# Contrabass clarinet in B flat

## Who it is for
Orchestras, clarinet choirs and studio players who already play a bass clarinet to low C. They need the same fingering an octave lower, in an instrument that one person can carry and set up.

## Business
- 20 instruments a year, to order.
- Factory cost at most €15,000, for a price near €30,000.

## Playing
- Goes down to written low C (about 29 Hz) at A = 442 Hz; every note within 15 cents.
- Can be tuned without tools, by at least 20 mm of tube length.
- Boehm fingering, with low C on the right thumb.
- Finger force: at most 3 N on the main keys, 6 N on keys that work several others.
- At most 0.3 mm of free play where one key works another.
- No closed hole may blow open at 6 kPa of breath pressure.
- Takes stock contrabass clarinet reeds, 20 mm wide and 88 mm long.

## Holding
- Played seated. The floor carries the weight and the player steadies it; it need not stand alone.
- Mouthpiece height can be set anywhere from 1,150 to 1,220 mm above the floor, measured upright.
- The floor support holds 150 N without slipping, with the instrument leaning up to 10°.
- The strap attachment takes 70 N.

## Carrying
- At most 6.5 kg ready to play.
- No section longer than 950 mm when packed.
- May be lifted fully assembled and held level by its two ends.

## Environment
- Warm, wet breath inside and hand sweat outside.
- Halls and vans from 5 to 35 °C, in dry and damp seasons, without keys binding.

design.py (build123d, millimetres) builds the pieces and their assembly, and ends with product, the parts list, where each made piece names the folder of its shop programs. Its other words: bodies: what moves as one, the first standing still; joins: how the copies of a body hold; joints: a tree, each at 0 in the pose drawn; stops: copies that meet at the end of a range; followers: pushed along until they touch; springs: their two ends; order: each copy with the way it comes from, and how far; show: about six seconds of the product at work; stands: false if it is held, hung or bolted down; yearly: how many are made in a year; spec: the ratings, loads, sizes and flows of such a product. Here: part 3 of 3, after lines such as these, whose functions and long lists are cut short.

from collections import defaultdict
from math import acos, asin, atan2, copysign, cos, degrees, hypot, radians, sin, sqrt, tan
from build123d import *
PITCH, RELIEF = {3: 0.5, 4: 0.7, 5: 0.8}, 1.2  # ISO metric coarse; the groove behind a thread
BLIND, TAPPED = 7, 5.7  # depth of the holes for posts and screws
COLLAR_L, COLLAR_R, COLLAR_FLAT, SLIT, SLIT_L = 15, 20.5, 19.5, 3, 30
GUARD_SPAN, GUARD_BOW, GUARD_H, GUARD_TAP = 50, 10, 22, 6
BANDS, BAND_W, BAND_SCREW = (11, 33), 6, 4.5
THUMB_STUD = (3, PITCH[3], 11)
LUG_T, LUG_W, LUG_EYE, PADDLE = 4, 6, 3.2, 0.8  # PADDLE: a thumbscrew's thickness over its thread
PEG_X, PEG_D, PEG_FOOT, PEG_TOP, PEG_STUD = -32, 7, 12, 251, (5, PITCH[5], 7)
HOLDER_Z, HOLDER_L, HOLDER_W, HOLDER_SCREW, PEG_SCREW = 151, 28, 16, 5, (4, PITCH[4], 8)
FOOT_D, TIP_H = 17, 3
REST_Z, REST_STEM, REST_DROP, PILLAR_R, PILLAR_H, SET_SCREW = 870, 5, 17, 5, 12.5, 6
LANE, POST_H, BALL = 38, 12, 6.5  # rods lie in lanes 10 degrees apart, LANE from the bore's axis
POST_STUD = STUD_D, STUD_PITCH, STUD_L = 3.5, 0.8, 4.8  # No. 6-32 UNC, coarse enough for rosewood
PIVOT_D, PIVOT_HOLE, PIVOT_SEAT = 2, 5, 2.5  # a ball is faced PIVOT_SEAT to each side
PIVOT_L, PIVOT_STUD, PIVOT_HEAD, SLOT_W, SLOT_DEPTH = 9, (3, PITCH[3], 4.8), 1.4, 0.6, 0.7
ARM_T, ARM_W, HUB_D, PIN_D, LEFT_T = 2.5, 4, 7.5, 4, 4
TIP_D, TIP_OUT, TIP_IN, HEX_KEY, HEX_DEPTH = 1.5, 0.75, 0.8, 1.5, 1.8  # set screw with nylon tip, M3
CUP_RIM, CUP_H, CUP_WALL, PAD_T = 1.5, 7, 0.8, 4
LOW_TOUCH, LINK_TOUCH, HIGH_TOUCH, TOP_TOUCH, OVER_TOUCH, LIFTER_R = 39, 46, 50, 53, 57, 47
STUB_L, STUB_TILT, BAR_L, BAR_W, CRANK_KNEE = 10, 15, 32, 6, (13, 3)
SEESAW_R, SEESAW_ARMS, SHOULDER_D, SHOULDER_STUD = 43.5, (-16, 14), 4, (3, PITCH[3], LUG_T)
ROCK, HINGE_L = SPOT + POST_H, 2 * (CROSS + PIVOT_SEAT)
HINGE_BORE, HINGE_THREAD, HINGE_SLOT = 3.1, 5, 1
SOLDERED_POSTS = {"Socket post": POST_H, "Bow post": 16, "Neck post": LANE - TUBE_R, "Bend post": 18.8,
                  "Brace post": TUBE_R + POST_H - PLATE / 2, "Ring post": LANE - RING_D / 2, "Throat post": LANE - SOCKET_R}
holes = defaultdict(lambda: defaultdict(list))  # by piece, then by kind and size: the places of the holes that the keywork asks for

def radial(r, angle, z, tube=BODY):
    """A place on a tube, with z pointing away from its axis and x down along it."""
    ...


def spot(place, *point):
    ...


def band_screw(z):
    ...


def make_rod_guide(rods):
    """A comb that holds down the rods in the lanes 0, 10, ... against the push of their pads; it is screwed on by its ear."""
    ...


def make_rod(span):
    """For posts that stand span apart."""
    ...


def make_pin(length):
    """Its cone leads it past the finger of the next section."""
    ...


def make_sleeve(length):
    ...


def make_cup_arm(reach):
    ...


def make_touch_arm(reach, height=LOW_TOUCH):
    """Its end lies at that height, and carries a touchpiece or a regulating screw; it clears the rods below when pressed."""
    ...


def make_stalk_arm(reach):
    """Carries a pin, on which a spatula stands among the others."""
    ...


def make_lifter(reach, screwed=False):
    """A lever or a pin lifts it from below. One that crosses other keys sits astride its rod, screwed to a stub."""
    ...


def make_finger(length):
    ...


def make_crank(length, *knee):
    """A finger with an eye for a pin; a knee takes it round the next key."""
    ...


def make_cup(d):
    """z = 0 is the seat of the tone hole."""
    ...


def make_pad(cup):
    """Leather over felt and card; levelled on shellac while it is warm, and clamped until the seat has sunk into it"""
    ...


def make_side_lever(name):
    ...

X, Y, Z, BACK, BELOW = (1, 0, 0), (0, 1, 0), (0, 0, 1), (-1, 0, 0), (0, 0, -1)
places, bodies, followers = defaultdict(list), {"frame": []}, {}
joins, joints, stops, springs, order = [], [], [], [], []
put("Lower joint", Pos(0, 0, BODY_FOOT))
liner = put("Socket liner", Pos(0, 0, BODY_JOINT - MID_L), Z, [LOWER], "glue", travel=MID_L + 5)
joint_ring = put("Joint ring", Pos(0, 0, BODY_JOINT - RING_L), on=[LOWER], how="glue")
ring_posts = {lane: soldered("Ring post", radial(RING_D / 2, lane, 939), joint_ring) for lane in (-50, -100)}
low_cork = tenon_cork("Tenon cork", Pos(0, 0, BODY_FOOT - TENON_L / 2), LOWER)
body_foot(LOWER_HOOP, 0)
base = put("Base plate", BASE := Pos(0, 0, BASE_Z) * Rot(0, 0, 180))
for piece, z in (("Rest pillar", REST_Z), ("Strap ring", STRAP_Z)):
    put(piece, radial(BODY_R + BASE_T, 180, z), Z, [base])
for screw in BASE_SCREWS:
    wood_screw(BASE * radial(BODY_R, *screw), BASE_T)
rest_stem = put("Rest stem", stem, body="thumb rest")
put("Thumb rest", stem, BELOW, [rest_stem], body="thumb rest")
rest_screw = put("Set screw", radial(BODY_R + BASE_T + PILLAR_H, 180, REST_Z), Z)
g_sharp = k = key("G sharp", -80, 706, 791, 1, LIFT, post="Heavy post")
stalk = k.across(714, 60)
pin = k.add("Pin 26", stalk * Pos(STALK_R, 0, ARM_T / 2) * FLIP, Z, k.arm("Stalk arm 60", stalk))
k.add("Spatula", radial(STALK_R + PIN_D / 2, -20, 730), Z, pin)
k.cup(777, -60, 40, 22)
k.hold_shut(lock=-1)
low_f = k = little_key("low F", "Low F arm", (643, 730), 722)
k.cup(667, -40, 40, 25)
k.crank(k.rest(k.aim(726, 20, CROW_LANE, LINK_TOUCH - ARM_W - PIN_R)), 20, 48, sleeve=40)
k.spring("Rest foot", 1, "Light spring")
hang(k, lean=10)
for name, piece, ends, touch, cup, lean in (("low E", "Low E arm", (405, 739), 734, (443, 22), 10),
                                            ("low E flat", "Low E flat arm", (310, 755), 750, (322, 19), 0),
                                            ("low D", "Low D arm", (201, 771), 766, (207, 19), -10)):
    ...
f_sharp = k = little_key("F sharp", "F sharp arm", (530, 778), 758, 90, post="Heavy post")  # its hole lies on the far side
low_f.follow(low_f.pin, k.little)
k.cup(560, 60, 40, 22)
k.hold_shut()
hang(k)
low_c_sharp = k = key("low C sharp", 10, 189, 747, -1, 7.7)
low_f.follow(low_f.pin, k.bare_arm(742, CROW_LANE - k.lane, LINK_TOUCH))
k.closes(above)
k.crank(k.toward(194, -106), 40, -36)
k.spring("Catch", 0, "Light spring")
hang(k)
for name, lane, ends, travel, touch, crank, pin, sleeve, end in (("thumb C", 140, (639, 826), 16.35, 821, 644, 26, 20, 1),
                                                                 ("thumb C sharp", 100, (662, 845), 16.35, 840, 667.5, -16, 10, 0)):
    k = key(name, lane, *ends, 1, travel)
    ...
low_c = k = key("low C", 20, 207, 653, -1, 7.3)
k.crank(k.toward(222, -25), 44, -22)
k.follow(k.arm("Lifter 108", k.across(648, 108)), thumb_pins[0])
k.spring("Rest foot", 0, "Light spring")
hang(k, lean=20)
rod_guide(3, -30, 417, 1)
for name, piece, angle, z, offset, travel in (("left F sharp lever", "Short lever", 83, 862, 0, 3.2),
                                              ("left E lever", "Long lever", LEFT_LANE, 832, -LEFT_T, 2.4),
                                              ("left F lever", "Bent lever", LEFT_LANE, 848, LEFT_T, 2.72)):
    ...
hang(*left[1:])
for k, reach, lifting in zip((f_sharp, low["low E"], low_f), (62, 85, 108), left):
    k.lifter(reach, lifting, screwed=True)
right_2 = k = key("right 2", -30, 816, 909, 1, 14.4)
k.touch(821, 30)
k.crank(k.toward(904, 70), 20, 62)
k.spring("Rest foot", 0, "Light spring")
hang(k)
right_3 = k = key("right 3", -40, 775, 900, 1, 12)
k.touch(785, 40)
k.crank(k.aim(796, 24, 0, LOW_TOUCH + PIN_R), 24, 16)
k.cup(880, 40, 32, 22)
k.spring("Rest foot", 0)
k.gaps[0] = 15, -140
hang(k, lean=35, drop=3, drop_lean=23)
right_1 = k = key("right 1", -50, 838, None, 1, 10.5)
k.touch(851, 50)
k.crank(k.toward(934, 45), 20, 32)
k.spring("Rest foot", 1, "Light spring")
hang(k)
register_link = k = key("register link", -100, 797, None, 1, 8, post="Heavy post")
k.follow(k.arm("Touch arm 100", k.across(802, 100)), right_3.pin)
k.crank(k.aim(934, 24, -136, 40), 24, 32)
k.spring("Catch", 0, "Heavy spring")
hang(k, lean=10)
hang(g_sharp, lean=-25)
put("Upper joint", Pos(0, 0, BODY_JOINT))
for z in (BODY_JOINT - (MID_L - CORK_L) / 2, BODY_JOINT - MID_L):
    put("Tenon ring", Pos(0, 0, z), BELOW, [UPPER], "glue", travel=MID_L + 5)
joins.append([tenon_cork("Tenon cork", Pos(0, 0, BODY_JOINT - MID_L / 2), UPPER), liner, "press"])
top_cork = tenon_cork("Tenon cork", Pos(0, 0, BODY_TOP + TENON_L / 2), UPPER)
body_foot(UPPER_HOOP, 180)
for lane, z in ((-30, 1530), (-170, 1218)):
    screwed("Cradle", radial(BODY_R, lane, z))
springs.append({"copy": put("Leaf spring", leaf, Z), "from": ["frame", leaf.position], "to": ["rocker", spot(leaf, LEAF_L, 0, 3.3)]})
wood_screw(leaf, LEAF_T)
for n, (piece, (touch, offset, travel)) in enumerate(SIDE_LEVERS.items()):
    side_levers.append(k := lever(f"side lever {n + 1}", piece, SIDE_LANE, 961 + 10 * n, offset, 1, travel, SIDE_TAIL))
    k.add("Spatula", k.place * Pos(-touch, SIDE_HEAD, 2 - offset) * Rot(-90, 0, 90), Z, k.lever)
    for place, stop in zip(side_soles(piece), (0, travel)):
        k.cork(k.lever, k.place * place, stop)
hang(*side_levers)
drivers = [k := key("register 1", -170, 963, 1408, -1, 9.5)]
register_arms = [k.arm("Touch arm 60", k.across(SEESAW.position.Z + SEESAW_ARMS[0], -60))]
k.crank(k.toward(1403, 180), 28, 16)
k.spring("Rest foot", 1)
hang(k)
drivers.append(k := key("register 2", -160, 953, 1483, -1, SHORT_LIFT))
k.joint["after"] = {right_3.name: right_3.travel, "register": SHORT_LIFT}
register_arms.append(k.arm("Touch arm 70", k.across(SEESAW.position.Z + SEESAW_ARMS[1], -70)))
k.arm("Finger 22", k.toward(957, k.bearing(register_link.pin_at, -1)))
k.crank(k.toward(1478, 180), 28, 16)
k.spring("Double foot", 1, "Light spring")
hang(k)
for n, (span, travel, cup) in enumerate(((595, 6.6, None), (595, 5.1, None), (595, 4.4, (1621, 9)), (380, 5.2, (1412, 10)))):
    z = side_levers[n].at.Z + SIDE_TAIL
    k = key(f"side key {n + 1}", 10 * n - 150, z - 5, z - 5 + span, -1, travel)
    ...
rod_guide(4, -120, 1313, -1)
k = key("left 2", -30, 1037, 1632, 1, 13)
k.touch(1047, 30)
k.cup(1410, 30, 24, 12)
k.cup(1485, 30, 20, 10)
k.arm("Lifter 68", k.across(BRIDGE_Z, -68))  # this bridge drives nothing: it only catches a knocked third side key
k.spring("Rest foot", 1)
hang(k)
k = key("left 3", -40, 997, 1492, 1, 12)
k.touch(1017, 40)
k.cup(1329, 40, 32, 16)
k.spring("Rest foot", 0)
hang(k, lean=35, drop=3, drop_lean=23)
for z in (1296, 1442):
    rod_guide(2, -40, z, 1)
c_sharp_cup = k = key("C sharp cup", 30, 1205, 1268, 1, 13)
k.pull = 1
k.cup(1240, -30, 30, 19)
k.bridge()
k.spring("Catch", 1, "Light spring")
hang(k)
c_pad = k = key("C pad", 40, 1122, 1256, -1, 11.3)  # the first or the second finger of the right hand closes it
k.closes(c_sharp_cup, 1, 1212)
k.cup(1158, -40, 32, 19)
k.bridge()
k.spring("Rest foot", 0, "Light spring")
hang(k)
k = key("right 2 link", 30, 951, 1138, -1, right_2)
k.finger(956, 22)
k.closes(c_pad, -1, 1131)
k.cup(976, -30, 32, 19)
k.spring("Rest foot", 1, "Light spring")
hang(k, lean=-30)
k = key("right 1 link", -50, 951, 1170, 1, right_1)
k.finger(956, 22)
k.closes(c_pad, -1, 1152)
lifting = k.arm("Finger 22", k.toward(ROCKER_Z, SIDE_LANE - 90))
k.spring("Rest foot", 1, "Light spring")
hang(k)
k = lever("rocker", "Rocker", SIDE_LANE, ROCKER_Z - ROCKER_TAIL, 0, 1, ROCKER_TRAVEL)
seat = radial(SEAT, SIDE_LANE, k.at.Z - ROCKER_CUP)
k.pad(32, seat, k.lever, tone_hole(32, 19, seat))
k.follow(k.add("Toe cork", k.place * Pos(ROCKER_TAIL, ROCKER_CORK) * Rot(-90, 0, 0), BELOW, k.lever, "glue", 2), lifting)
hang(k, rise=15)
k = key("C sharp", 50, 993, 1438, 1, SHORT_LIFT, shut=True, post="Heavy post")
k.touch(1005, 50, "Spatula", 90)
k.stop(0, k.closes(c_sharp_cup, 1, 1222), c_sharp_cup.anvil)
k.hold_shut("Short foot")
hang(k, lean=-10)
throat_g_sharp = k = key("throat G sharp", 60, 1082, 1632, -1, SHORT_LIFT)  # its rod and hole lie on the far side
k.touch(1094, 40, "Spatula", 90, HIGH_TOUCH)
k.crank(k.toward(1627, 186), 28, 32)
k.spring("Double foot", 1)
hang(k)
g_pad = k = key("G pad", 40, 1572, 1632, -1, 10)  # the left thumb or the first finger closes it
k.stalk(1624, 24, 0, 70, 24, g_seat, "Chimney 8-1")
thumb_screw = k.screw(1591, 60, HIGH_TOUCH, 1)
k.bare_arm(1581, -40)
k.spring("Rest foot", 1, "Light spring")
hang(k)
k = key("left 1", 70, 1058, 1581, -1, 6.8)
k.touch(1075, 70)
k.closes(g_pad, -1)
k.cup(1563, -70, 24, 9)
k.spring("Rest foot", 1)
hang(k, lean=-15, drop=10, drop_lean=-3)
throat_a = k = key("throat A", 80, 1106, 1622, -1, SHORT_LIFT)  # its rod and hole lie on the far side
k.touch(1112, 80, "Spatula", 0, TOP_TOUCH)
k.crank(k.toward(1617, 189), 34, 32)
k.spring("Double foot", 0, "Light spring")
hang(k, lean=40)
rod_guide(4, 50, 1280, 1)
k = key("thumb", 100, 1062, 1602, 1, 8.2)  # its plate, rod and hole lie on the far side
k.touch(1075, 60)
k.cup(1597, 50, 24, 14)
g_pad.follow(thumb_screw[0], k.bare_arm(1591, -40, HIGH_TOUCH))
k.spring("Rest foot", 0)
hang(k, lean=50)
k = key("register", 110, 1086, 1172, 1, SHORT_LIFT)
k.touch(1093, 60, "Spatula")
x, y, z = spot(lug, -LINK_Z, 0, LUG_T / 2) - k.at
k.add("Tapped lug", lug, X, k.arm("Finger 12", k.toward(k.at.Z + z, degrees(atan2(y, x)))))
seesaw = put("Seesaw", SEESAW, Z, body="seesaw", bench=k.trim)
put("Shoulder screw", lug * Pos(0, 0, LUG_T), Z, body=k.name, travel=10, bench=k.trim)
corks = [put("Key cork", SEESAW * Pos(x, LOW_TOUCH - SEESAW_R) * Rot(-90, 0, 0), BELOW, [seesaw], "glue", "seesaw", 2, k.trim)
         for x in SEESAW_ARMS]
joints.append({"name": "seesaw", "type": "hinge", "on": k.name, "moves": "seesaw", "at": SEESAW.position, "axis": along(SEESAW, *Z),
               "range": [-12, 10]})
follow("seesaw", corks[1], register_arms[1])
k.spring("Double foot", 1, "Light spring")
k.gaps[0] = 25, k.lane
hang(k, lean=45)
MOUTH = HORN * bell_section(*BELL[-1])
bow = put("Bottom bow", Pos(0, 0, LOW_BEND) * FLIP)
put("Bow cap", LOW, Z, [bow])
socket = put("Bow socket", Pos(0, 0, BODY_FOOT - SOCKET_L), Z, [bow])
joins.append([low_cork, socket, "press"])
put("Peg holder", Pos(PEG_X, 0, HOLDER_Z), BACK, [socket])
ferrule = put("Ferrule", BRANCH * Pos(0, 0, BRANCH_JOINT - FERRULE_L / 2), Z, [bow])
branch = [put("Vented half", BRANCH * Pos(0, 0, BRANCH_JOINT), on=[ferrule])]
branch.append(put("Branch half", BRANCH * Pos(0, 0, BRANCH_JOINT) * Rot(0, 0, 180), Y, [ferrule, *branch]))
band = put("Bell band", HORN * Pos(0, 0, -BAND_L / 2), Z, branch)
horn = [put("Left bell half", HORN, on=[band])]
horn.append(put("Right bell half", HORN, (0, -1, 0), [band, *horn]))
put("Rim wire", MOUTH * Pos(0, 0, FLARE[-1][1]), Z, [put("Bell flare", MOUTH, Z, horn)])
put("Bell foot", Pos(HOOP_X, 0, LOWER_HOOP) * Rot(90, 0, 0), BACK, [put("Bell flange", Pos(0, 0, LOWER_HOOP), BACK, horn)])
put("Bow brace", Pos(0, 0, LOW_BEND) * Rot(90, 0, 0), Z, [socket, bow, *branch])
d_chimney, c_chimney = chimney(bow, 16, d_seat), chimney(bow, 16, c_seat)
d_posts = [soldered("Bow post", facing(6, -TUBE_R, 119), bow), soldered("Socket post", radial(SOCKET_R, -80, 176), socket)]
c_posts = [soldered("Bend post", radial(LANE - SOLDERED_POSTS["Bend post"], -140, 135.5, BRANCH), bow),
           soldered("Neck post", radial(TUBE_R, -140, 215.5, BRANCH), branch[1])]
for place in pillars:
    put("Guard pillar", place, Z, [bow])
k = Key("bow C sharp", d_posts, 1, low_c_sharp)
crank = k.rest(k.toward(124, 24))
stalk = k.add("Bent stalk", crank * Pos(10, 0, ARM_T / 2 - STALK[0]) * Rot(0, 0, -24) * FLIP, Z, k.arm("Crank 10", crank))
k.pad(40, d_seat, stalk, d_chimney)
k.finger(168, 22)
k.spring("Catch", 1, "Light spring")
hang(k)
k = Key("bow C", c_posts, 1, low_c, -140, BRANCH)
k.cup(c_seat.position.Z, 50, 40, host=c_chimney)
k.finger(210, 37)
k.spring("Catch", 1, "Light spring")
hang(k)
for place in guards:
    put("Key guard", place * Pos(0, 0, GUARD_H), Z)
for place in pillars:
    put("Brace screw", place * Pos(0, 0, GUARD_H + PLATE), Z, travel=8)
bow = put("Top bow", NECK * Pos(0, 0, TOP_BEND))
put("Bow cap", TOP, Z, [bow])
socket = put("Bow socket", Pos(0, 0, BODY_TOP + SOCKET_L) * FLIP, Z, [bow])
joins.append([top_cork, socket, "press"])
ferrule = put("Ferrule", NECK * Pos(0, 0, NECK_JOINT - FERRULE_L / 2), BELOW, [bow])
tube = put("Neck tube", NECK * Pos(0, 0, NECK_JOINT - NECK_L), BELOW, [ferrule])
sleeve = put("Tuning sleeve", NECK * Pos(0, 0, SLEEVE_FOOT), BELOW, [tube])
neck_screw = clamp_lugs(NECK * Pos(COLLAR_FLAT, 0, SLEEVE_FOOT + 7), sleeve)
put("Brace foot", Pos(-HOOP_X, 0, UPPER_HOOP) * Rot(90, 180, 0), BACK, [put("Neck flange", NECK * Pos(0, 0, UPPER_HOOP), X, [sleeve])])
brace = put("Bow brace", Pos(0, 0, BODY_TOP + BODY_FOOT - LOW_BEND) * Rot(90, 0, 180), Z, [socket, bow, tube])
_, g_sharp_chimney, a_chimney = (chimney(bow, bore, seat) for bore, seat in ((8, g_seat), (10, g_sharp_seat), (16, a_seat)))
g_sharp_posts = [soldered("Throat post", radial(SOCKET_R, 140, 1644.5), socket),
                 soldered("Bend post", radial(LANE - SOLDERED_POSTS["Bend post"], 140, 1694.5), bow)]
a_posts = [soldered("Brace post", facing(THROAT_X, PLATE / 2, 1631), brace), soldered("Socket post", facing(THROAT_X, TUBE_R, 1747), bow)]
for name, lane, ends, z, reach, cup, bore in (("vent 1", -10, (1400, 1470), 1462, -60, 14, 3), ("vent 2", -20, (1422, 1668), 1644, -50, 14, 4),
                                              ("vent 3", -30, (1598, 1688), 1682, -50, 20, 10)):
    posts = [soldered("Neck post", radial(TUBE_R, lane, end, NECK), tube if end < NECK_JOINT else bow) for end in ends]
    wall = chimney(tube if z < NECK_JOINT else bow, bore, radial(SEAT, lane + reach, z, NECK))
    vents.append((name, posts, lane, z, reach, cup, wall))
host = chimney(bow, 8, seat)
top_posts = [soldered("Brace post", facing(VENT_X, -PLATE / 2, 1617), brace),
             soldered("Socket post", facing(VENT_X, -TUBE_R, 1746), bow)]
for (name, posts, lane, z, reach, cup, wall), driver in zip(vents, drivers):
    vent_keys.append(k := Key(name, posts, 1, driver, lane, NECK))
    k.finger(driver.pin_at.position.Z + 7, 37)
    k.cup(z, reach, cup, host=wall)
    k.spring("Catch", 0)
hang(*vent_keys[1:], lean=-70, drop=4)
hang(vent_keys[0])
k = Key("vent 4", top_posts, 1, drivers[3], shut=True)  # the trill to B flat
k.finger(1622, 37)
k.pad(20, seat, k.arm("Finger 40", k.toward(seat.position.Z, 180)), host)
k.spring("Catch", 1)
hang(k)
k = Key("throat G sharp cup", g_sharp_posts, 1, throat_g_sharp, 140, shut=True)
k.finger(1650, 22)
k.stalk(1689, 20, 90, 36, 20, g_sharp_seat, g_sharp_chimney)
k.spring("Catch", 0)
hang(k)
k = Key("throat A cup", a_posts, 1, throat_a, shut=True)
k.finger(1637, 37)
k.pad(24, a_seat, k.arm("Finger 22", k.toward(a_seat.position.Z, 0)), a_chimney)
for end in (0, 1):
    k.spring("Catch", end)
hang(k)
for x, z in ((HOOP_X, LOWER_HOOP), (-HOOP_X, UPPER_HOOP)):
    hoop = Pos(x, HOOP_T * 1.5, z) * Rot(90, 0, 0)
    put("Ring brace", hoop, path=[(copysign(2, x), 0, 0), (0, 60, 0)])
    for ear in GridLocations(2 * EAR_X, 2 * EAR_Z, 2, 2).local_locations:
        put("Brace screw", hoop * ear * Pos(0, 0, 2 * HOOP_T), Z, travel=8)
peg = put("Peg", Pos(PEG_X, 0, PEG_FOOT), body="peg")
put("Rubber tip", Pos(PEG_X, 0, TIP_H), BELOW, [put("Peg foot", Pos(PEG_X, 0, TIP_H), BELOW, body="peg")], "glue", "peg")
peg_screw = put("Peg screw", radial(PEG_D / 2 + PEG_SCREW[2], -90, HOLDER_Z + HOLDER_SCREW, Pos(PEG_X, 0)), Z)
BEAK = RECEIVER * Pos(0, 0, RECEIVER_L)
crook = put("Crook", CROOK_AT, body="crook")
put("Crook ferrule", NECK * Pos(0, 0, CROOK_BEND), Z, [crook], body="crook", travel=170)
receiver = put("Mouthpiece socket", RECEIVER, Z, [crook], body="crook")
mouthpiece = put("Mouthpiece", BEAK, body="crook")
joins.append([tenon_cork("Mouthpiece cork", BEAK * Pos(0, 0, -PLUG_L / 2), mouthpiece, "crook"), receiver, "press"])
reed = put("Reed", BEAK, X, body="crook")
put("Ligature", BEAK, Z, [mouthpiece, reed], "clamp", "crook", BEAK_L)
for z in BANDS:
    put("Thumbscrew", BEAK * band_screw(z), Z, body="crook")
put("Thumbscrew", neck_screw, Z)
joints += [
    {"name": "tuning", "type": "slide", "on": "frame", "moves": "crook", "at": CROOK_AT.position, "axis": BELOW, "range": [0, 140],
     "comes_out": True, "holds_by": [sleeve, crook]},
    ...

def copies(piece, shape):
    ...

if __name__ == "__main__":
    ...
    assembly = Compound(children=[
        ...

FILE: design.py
        *copies("Crank 28", make_crank(28)),  # Crank 28
        *copies("Crank 34", make_crank(34, CRANK_KNEE)),  # Crank 34
        *copies("Crank 40", make_crank(40)),  # Crank 40
        *copies("Crank 44", make_crank(44, CRANK_KNEE)),  # Crank 44

        *copies("Cup 14", make_cup(14)),  # Cup 14
        *copies("Cup 20", make_cup(20)),  # Cup 20
        *copies("Cup 24", make_cup(24)),  # Cup 24
        *copies("Cup 30", make_cup(30)),  # Cup 30
        *copies("Cup 32", make_cup(32)),  # Cup 32
        *copies("Cup 40", make_cup(40)),  # Cup 40
        *copies("Cup arm 30", make_cup_arm(30)),  # Cup arm 30
        *copies("Cup arm 40", make_cup_arm(40)),  # Cup arm 40
        *copies("Cup arm 50", make_cup_arm(50)),  # Cup arm 50
        *copies("Cup arm 60", make_cup_arm(60)),  # Cup arm 60
        *copies("Cup arm 70", make_cup_arm(70)),  # Cup arm 70
        *copies("Finger 12", make_finger(12)),  # Finger 12
        *copies("Finger 22", make_finger(22)),  # Finger 22
        *copies("Finger 37", make_finger(37)),  # Finger 37
        *copies("Finger 40", make_finger(40)),  # Finger 40
        *copies("High arm 40", make_touch_arm(40, HIGH_TOUCH)),  # High arm 40
        *copies("Lifter 58", make_lifter(58)),  # Lifter 58
        *copies("Lifter 68", make_lifter(68)),  # Lifter 68
        *copies("Lifter 108", make_lifter(108)),  # Lifter 108
        *copies("Link arm 85", make_touch_arm(85, LINK_TOUCH)),  # Link arm 85
        *copies("Over arm 20", make_touch_arm(20, OVER_TOUCH)),  # Over arm 20
        *copies("Pad 14", make_pad(14)),  # Pad 14
        *copies("Pad 20", make_pad(20)),  # Pad 20
        *copies("Pad 24", make_pad(24)),  # Pad 24
        *copies("Pad 30", make_pad(30)),  # Pad 30
        *copies("Pad 32", make_pad(32)),  # Pad 32
        *copies("Pad 40", make_pad(40)),  # Pad 40
        *copies("Pin 16", make_pin(16)),  # Pin 16
        *copies("Pin 22", make_pin(22)),  # Pin 22
        *copies("Pin 26", make_pin(26)),  # Pin 26
        *copies("Pin 32", make_pin(32)),  # Pin 32
        *copies("Pin 36", make_pin(36)),  # Pin 36
        *copies("Pin 48", make_pin(48)),  # Pin 48
        *copies("Pin 62", make_pin(62)),  # Pin 62
        *copies("Pin 70", make_pin(70)),  # Pin 70
        *copies("Rod 50", make_rod(50)),  # Rod 50
        *copies("Rod 57", make_rod(57)),  # Rod 57
        *copies("Rod 60", make_rod(60)),  # Rod 60
        *copies("Rod 63", make_rod(63)),  # Rod 63
        *copies("Rod 70", make_rod(70)),  # Rod 70
        *copies("Rod 80", make_rod(80)),  # Rod 80
        *copies("Rod 85", make_rod(85)),  # Rod 85
        *copies("Rod 86", make_rod(86)),  # Rod 86
        *copies("Rod 87", make_rod(87)),  # Rod 87
        *copies("Rod 90", make_rod(90)),  # Rod 90
        *copies("Rod 93", make_rod(93)),  # Rod 93
        *copies("Rod 101", make_rod(101)),  # Rod 101
        *copies("Rod 116", make_rod(116)),  # Rod 116
        *copies("Rod 125", make_rod(125)),  # Rod 125
        *copies("Rod 129", make_rod(129)),  # Rod 129
        *copies("Rod 134", make_rod(134)),  # Rod 134
        *copies("Rod 142", make_rod(142)),  # Rod 142
        *copies("Rod 183", make_rod(183)),  # Rod 183
        *copies("Rod 187", make_rod(187)),  # Rod 187
        *copies("Rod 219", make_rod(219)),  # Rod 219
        *copies("Rod 246", make_rod(246)),  # Rod 246
        *copies("Rod 248", make_rod(248)),  # Rod 248
        *copies("Rod 334", make_rod(334)),  # Rod 334
        *copies("Rod 380", make_rod(380)),  # Rod 380
        *copies("Rod 445", make_rod(445)),  # Rod 445
        *copies("Rod 446", make_rod(446)),  # Rod 446
        *copies("Rod 495", make_rod(495)),  # Rod 495
        *copies("Rod 516", make_rod(516)),  # Rod 516
        *copies("Rod 523", make_rod(523)),  # Rod 523
        *copies("Rod 530", make_rod(530)),  # Rod 530
        *copies("Rod 540", make_rod(540)),  # Rod 540
        *copies("Rod 550", make_rod(550)),  # Rod 550
        *copies("Rod 558", make_rod(558)),  # Rod 558
        *copies("Rod 570", make_rod(570)),  # Rod 570
        *copies("Rod 595", make_rod(595)),  # Rod 595
        *copies("Rod guide 2", make_rod_guide(2)),  # Rod guide 2
        *copies("Rod guide 3", make_rod_guide(3)),  # Rod guide 3
        *copies("Rod guide 4", make_rod_guide(4)),  # Rod guide 4
        *copies("Screwed lifter 62", make_lifter(62, screwed=True)),  # Screwed lifter 62
        *copies("Screwed lifter 85", make_lifter(85, screwed=True)),  # Screwed lifter 85
        *copies("Screwed lifter 108", make_lifter(108, screwed=True)),  # Screwed lifter 108
        *copies("Screwed lifter 118", make_lifter(118, screwed=True)),  # Screwed lifter 118
        *copies("Side lever 80", make_side_lever("Side lever 80")),  # Side lever 80
        *copies("Side lever 100", make_side_lever("Side lever 100")),  # Side lever 100
        *copies("Side lever 120", make_side_lever("Side lever 120")),  # Side lever 120
        *copies("Sleeve 10", make_sleeve(10)),  # Sleeve 10
        *copies("Sleeve 20", make_sleeve(20)),  # Sleeve 20
        *copies("Sleeve 40", make_sleeve(40)),  # Sleeve 40
        *copies("Stalk arm 60", make_stalk_arm(60)),  # Stalk arm 60
        *copies("Top arm 80", make_touch_arm(80, TOP_TOUCH)),  # Top arm 80
        *copies("Touch arm 30", make_touch_arm(30)),  # Touch arm 30
        *copies("Touch arm 40", make_touch_arm(40)),  # Touch arm 40
        *copies("Touch arm 50", make_touch_arm(50)),  # Touch arm 50
        *copies("Touch arm 60", make_touch_arm(60)),  # Touch arm 60
        *copies("Touch arm 70", make_touch_arm(70)),  # Touch arm 70
        *copies("Touch arm 90", make_touch_arm(90)),  # Touch arm 90
        *copies("Touch arm 100", make_touch_arm(100)),  # Touch arm 100
    ])


def thread(male, d, place, start, end, pitch=None):
    return {"male": male, "d": d, "pitch": pitch or PITCH[d], "from": spot(place, 0, 0, start), "to": spot(place, 0, 0, end)}


def stud_thread(d, pitch, length):
    return thread(True, d, Pos(), -length, -RELIEF, pitch)


def ball_thread(height):
    return thread(False, 3, Pos(0, 0, height) * Rot(0, 90, 0), -PIVOT_SEAT, PIVOT_SEAT)

THREADS = {
    **{joint: [thread(False, STUD_D, place, -TAPPED, 0, STUD_PITCH) for place in holes[joint]["post", STUD_D]]
       for joint in ("Lower joint", "Upper joint")},
    **{post: [stud_thread(*POST_STUD)] for post in ("Plain post", "Cradle")},
    **{post: [ball_thread(height)] for post, height in SOLDERED_POSTS.items()},
    **{post: [stud_thread(*POST_STUD), ball_thread(POST_H)] for post in ("Post", "Heavy post")},
    "Pivot screw": [stud_thread(*PIVOT_STUD)], "Hinge rod": [thread(True, 3, Pos(), -HINGE_L, HINGE_THREAD - HINGE_L)],
    "Shoulder screw": [stud_thread(*SHOULDER_STUD)], "Stub": [thread(False, 3, Pos(STUB_L, 0), -ARM_T / 2, ARM_T / 2)],
    "Thumbscrew": [stud_thread(*THUMB_STUD)], "Tapped lug": [thread(False, 3, Pos(), 0, LUG_T)],
    "Ligature": [thread(False, 3, band_screw(z), -2 * LUG_T - SLIT, -LUG_T - SLIT) for z in BANDS],
    "Peg screw": [stud_thread(*PEG_SCREW)], "Peg holder": [thread(False, 4, radial(0, -90, HOLDER_SCREW), PEG_D / 2, HOLDER_W / 2)],
    "Guard pillar": [thread(False, 3, Pos(), GUARD_H - GUARD_TAP + 1, GUARD_H)],
    "Peg": [stud_thread(*PEG_STUD)], "Peg foot": [thread(False, 5, Pos(), 0, PEG_FOOT - TIP_H)]}
MATERIALS = {  # by the end of a piece's name; all else is silver-plated nickel silver
    "joint": ("rosewood", "rosewood"), "cork": ("cork", "cork"), "Mouthpiece": ("bakelite", "black plastic"),
    "spring": ("stainless spring steel 301", "stainless steel"),
    **{piece: ("stainless steel 303", "stainless steel") for piece in ("Peg", "Pivot screw", "Shoulder screw", "Hinge rod")},
    **{piece: ("brass C260", "silver") for piece in ("Bottom bow", "half", "Bell flare", "Rim wire", "Bell band", "Bell flange")}}


def made(piece):
    material, finish = next((pair for end, pair in MATERIALS.items() if piece.endswith(end)), ("nickel silver", "silver"))
    return {"folder": piece.lower().replace(" ", "_"), "material": material, "finish": finish,
            **({"threads": THREADS[piece]} if piece in THREADS else {}), **({"flexible": True} if piece.endswith("spring") else {})}


NYLON_TIPPED = "set screw with nylon tip M3 x 6, socket 1.5"
BOUGHT = {
    **{screw: {"bought": size, "finish": "stainless steel"}
       for screw, size in (("Wood screw", "TAPPING 2.2x6.5"), ("Brace screw", "ISO7045 M3x6"), ("Set screw", "ISO4026 M3x6"))},
    "Regulating screw": {"bought": NYLON_TIPPED, "material": "steel, 45H", "finish": "black steel", "grams": 0.19,
                         "threads": [thread(True, 3, Pos(), TIP_OUT, SET_SCREW)]},
    "Nylon tip": {"bought": NYLON_TIPPED, "material": "pa66", "finish": "white nylon", "grams": 0.003},
    **{f"Sleeve {length}": {"bought": f"PVC sleeving 4 x 0.3, {length} long", "material": "PVC", "finish": "clear", "grams": length / 200}
       for length in (10, 20, 40)},
    **{f"Pad {cup}": {"bought": f"woodwind pad {cup - 2} x {PAD_T}, leather over felt and card", "material": "felt", "finish": "leather",
                      "grams": round(cup ** 2 / 700, 1)} for cup in (14, 20, 24, 30, 32, 40)},
    "Rubber tip": {"bought": "FOOT 14x3"},
    "Reed": {"bought": "contrabass clarinet reed, cane, strength 2", "material": "bamboo", "finish": "bamboo", "grams": 2}}

TRAVEL = {joint["name"]: joint["range"][1] for joint in joints}
# The keys that go down, step by step, from the open note to the lowest
SCALE = [("thumb",), ("left 1", "left 2", "left 3"), ("right 1", "right 2", "right 3"), ("thumb C",)]
PADS_SHUT = {stop["joint"]: stop["at"] for stop in stops if stop["between"][0].startswith("Pad")}  # only then does the air reach the bell
TRILL = ("throat A", "register", "side lever 2", "side lever 4", "G sharp", "C sharp")


def rank(link):
    """How many keys pass a finger's force on to this link."""
    return max((rank(other) + 1 for other in followers.values() if {*link["between"][1:]} & {*bodies[other["joint"]]}), default=0)


def fingering(keys, down=True):
    return {"move": {name: TRAVEL[name] * down for name in keys}, "seconds": 0.7}


product = {
    "name": "Contrabass clarinet",
    "yearly": 20,
    "pieces": {piece: BOUGHT.get(piece) or made(piece) for piece in places},
    "bodies": bodies, "joins": joins, "joints": joints, "stops": stops, "springs": springs, "order": order,
    "followers": sorted(followers.values(), key=rank),
    "stands": False,
    "spec": {"size": [600, 177, 1767], "grams": 7720,
             "flows": [{"of": "air", "bar": 0.05, "in": spot(BEAK, 0, 0, 20), "out": spot(MOUTH, 0, 0, 20), "bore": 20, "open": PADS_SHUT}],
             "loads": [{"on": "Peg foot-1", "newtons": 150, "way": Z}, {"on": "Strap ring-1", "newtons": 70, "way": Z}]},
    "show": [*map(fingering, SCALE), fingering(SCALE[3], down=False), fingering(("register", "register 2")),
             fingering((*SCALE[2], "register 2"), down=False), fingering((*SCALE[1], "register"), down=False), fingering(SCALE[0], down=False),
             fingering(TRILL), fingering(TRILL, down=False)],
}
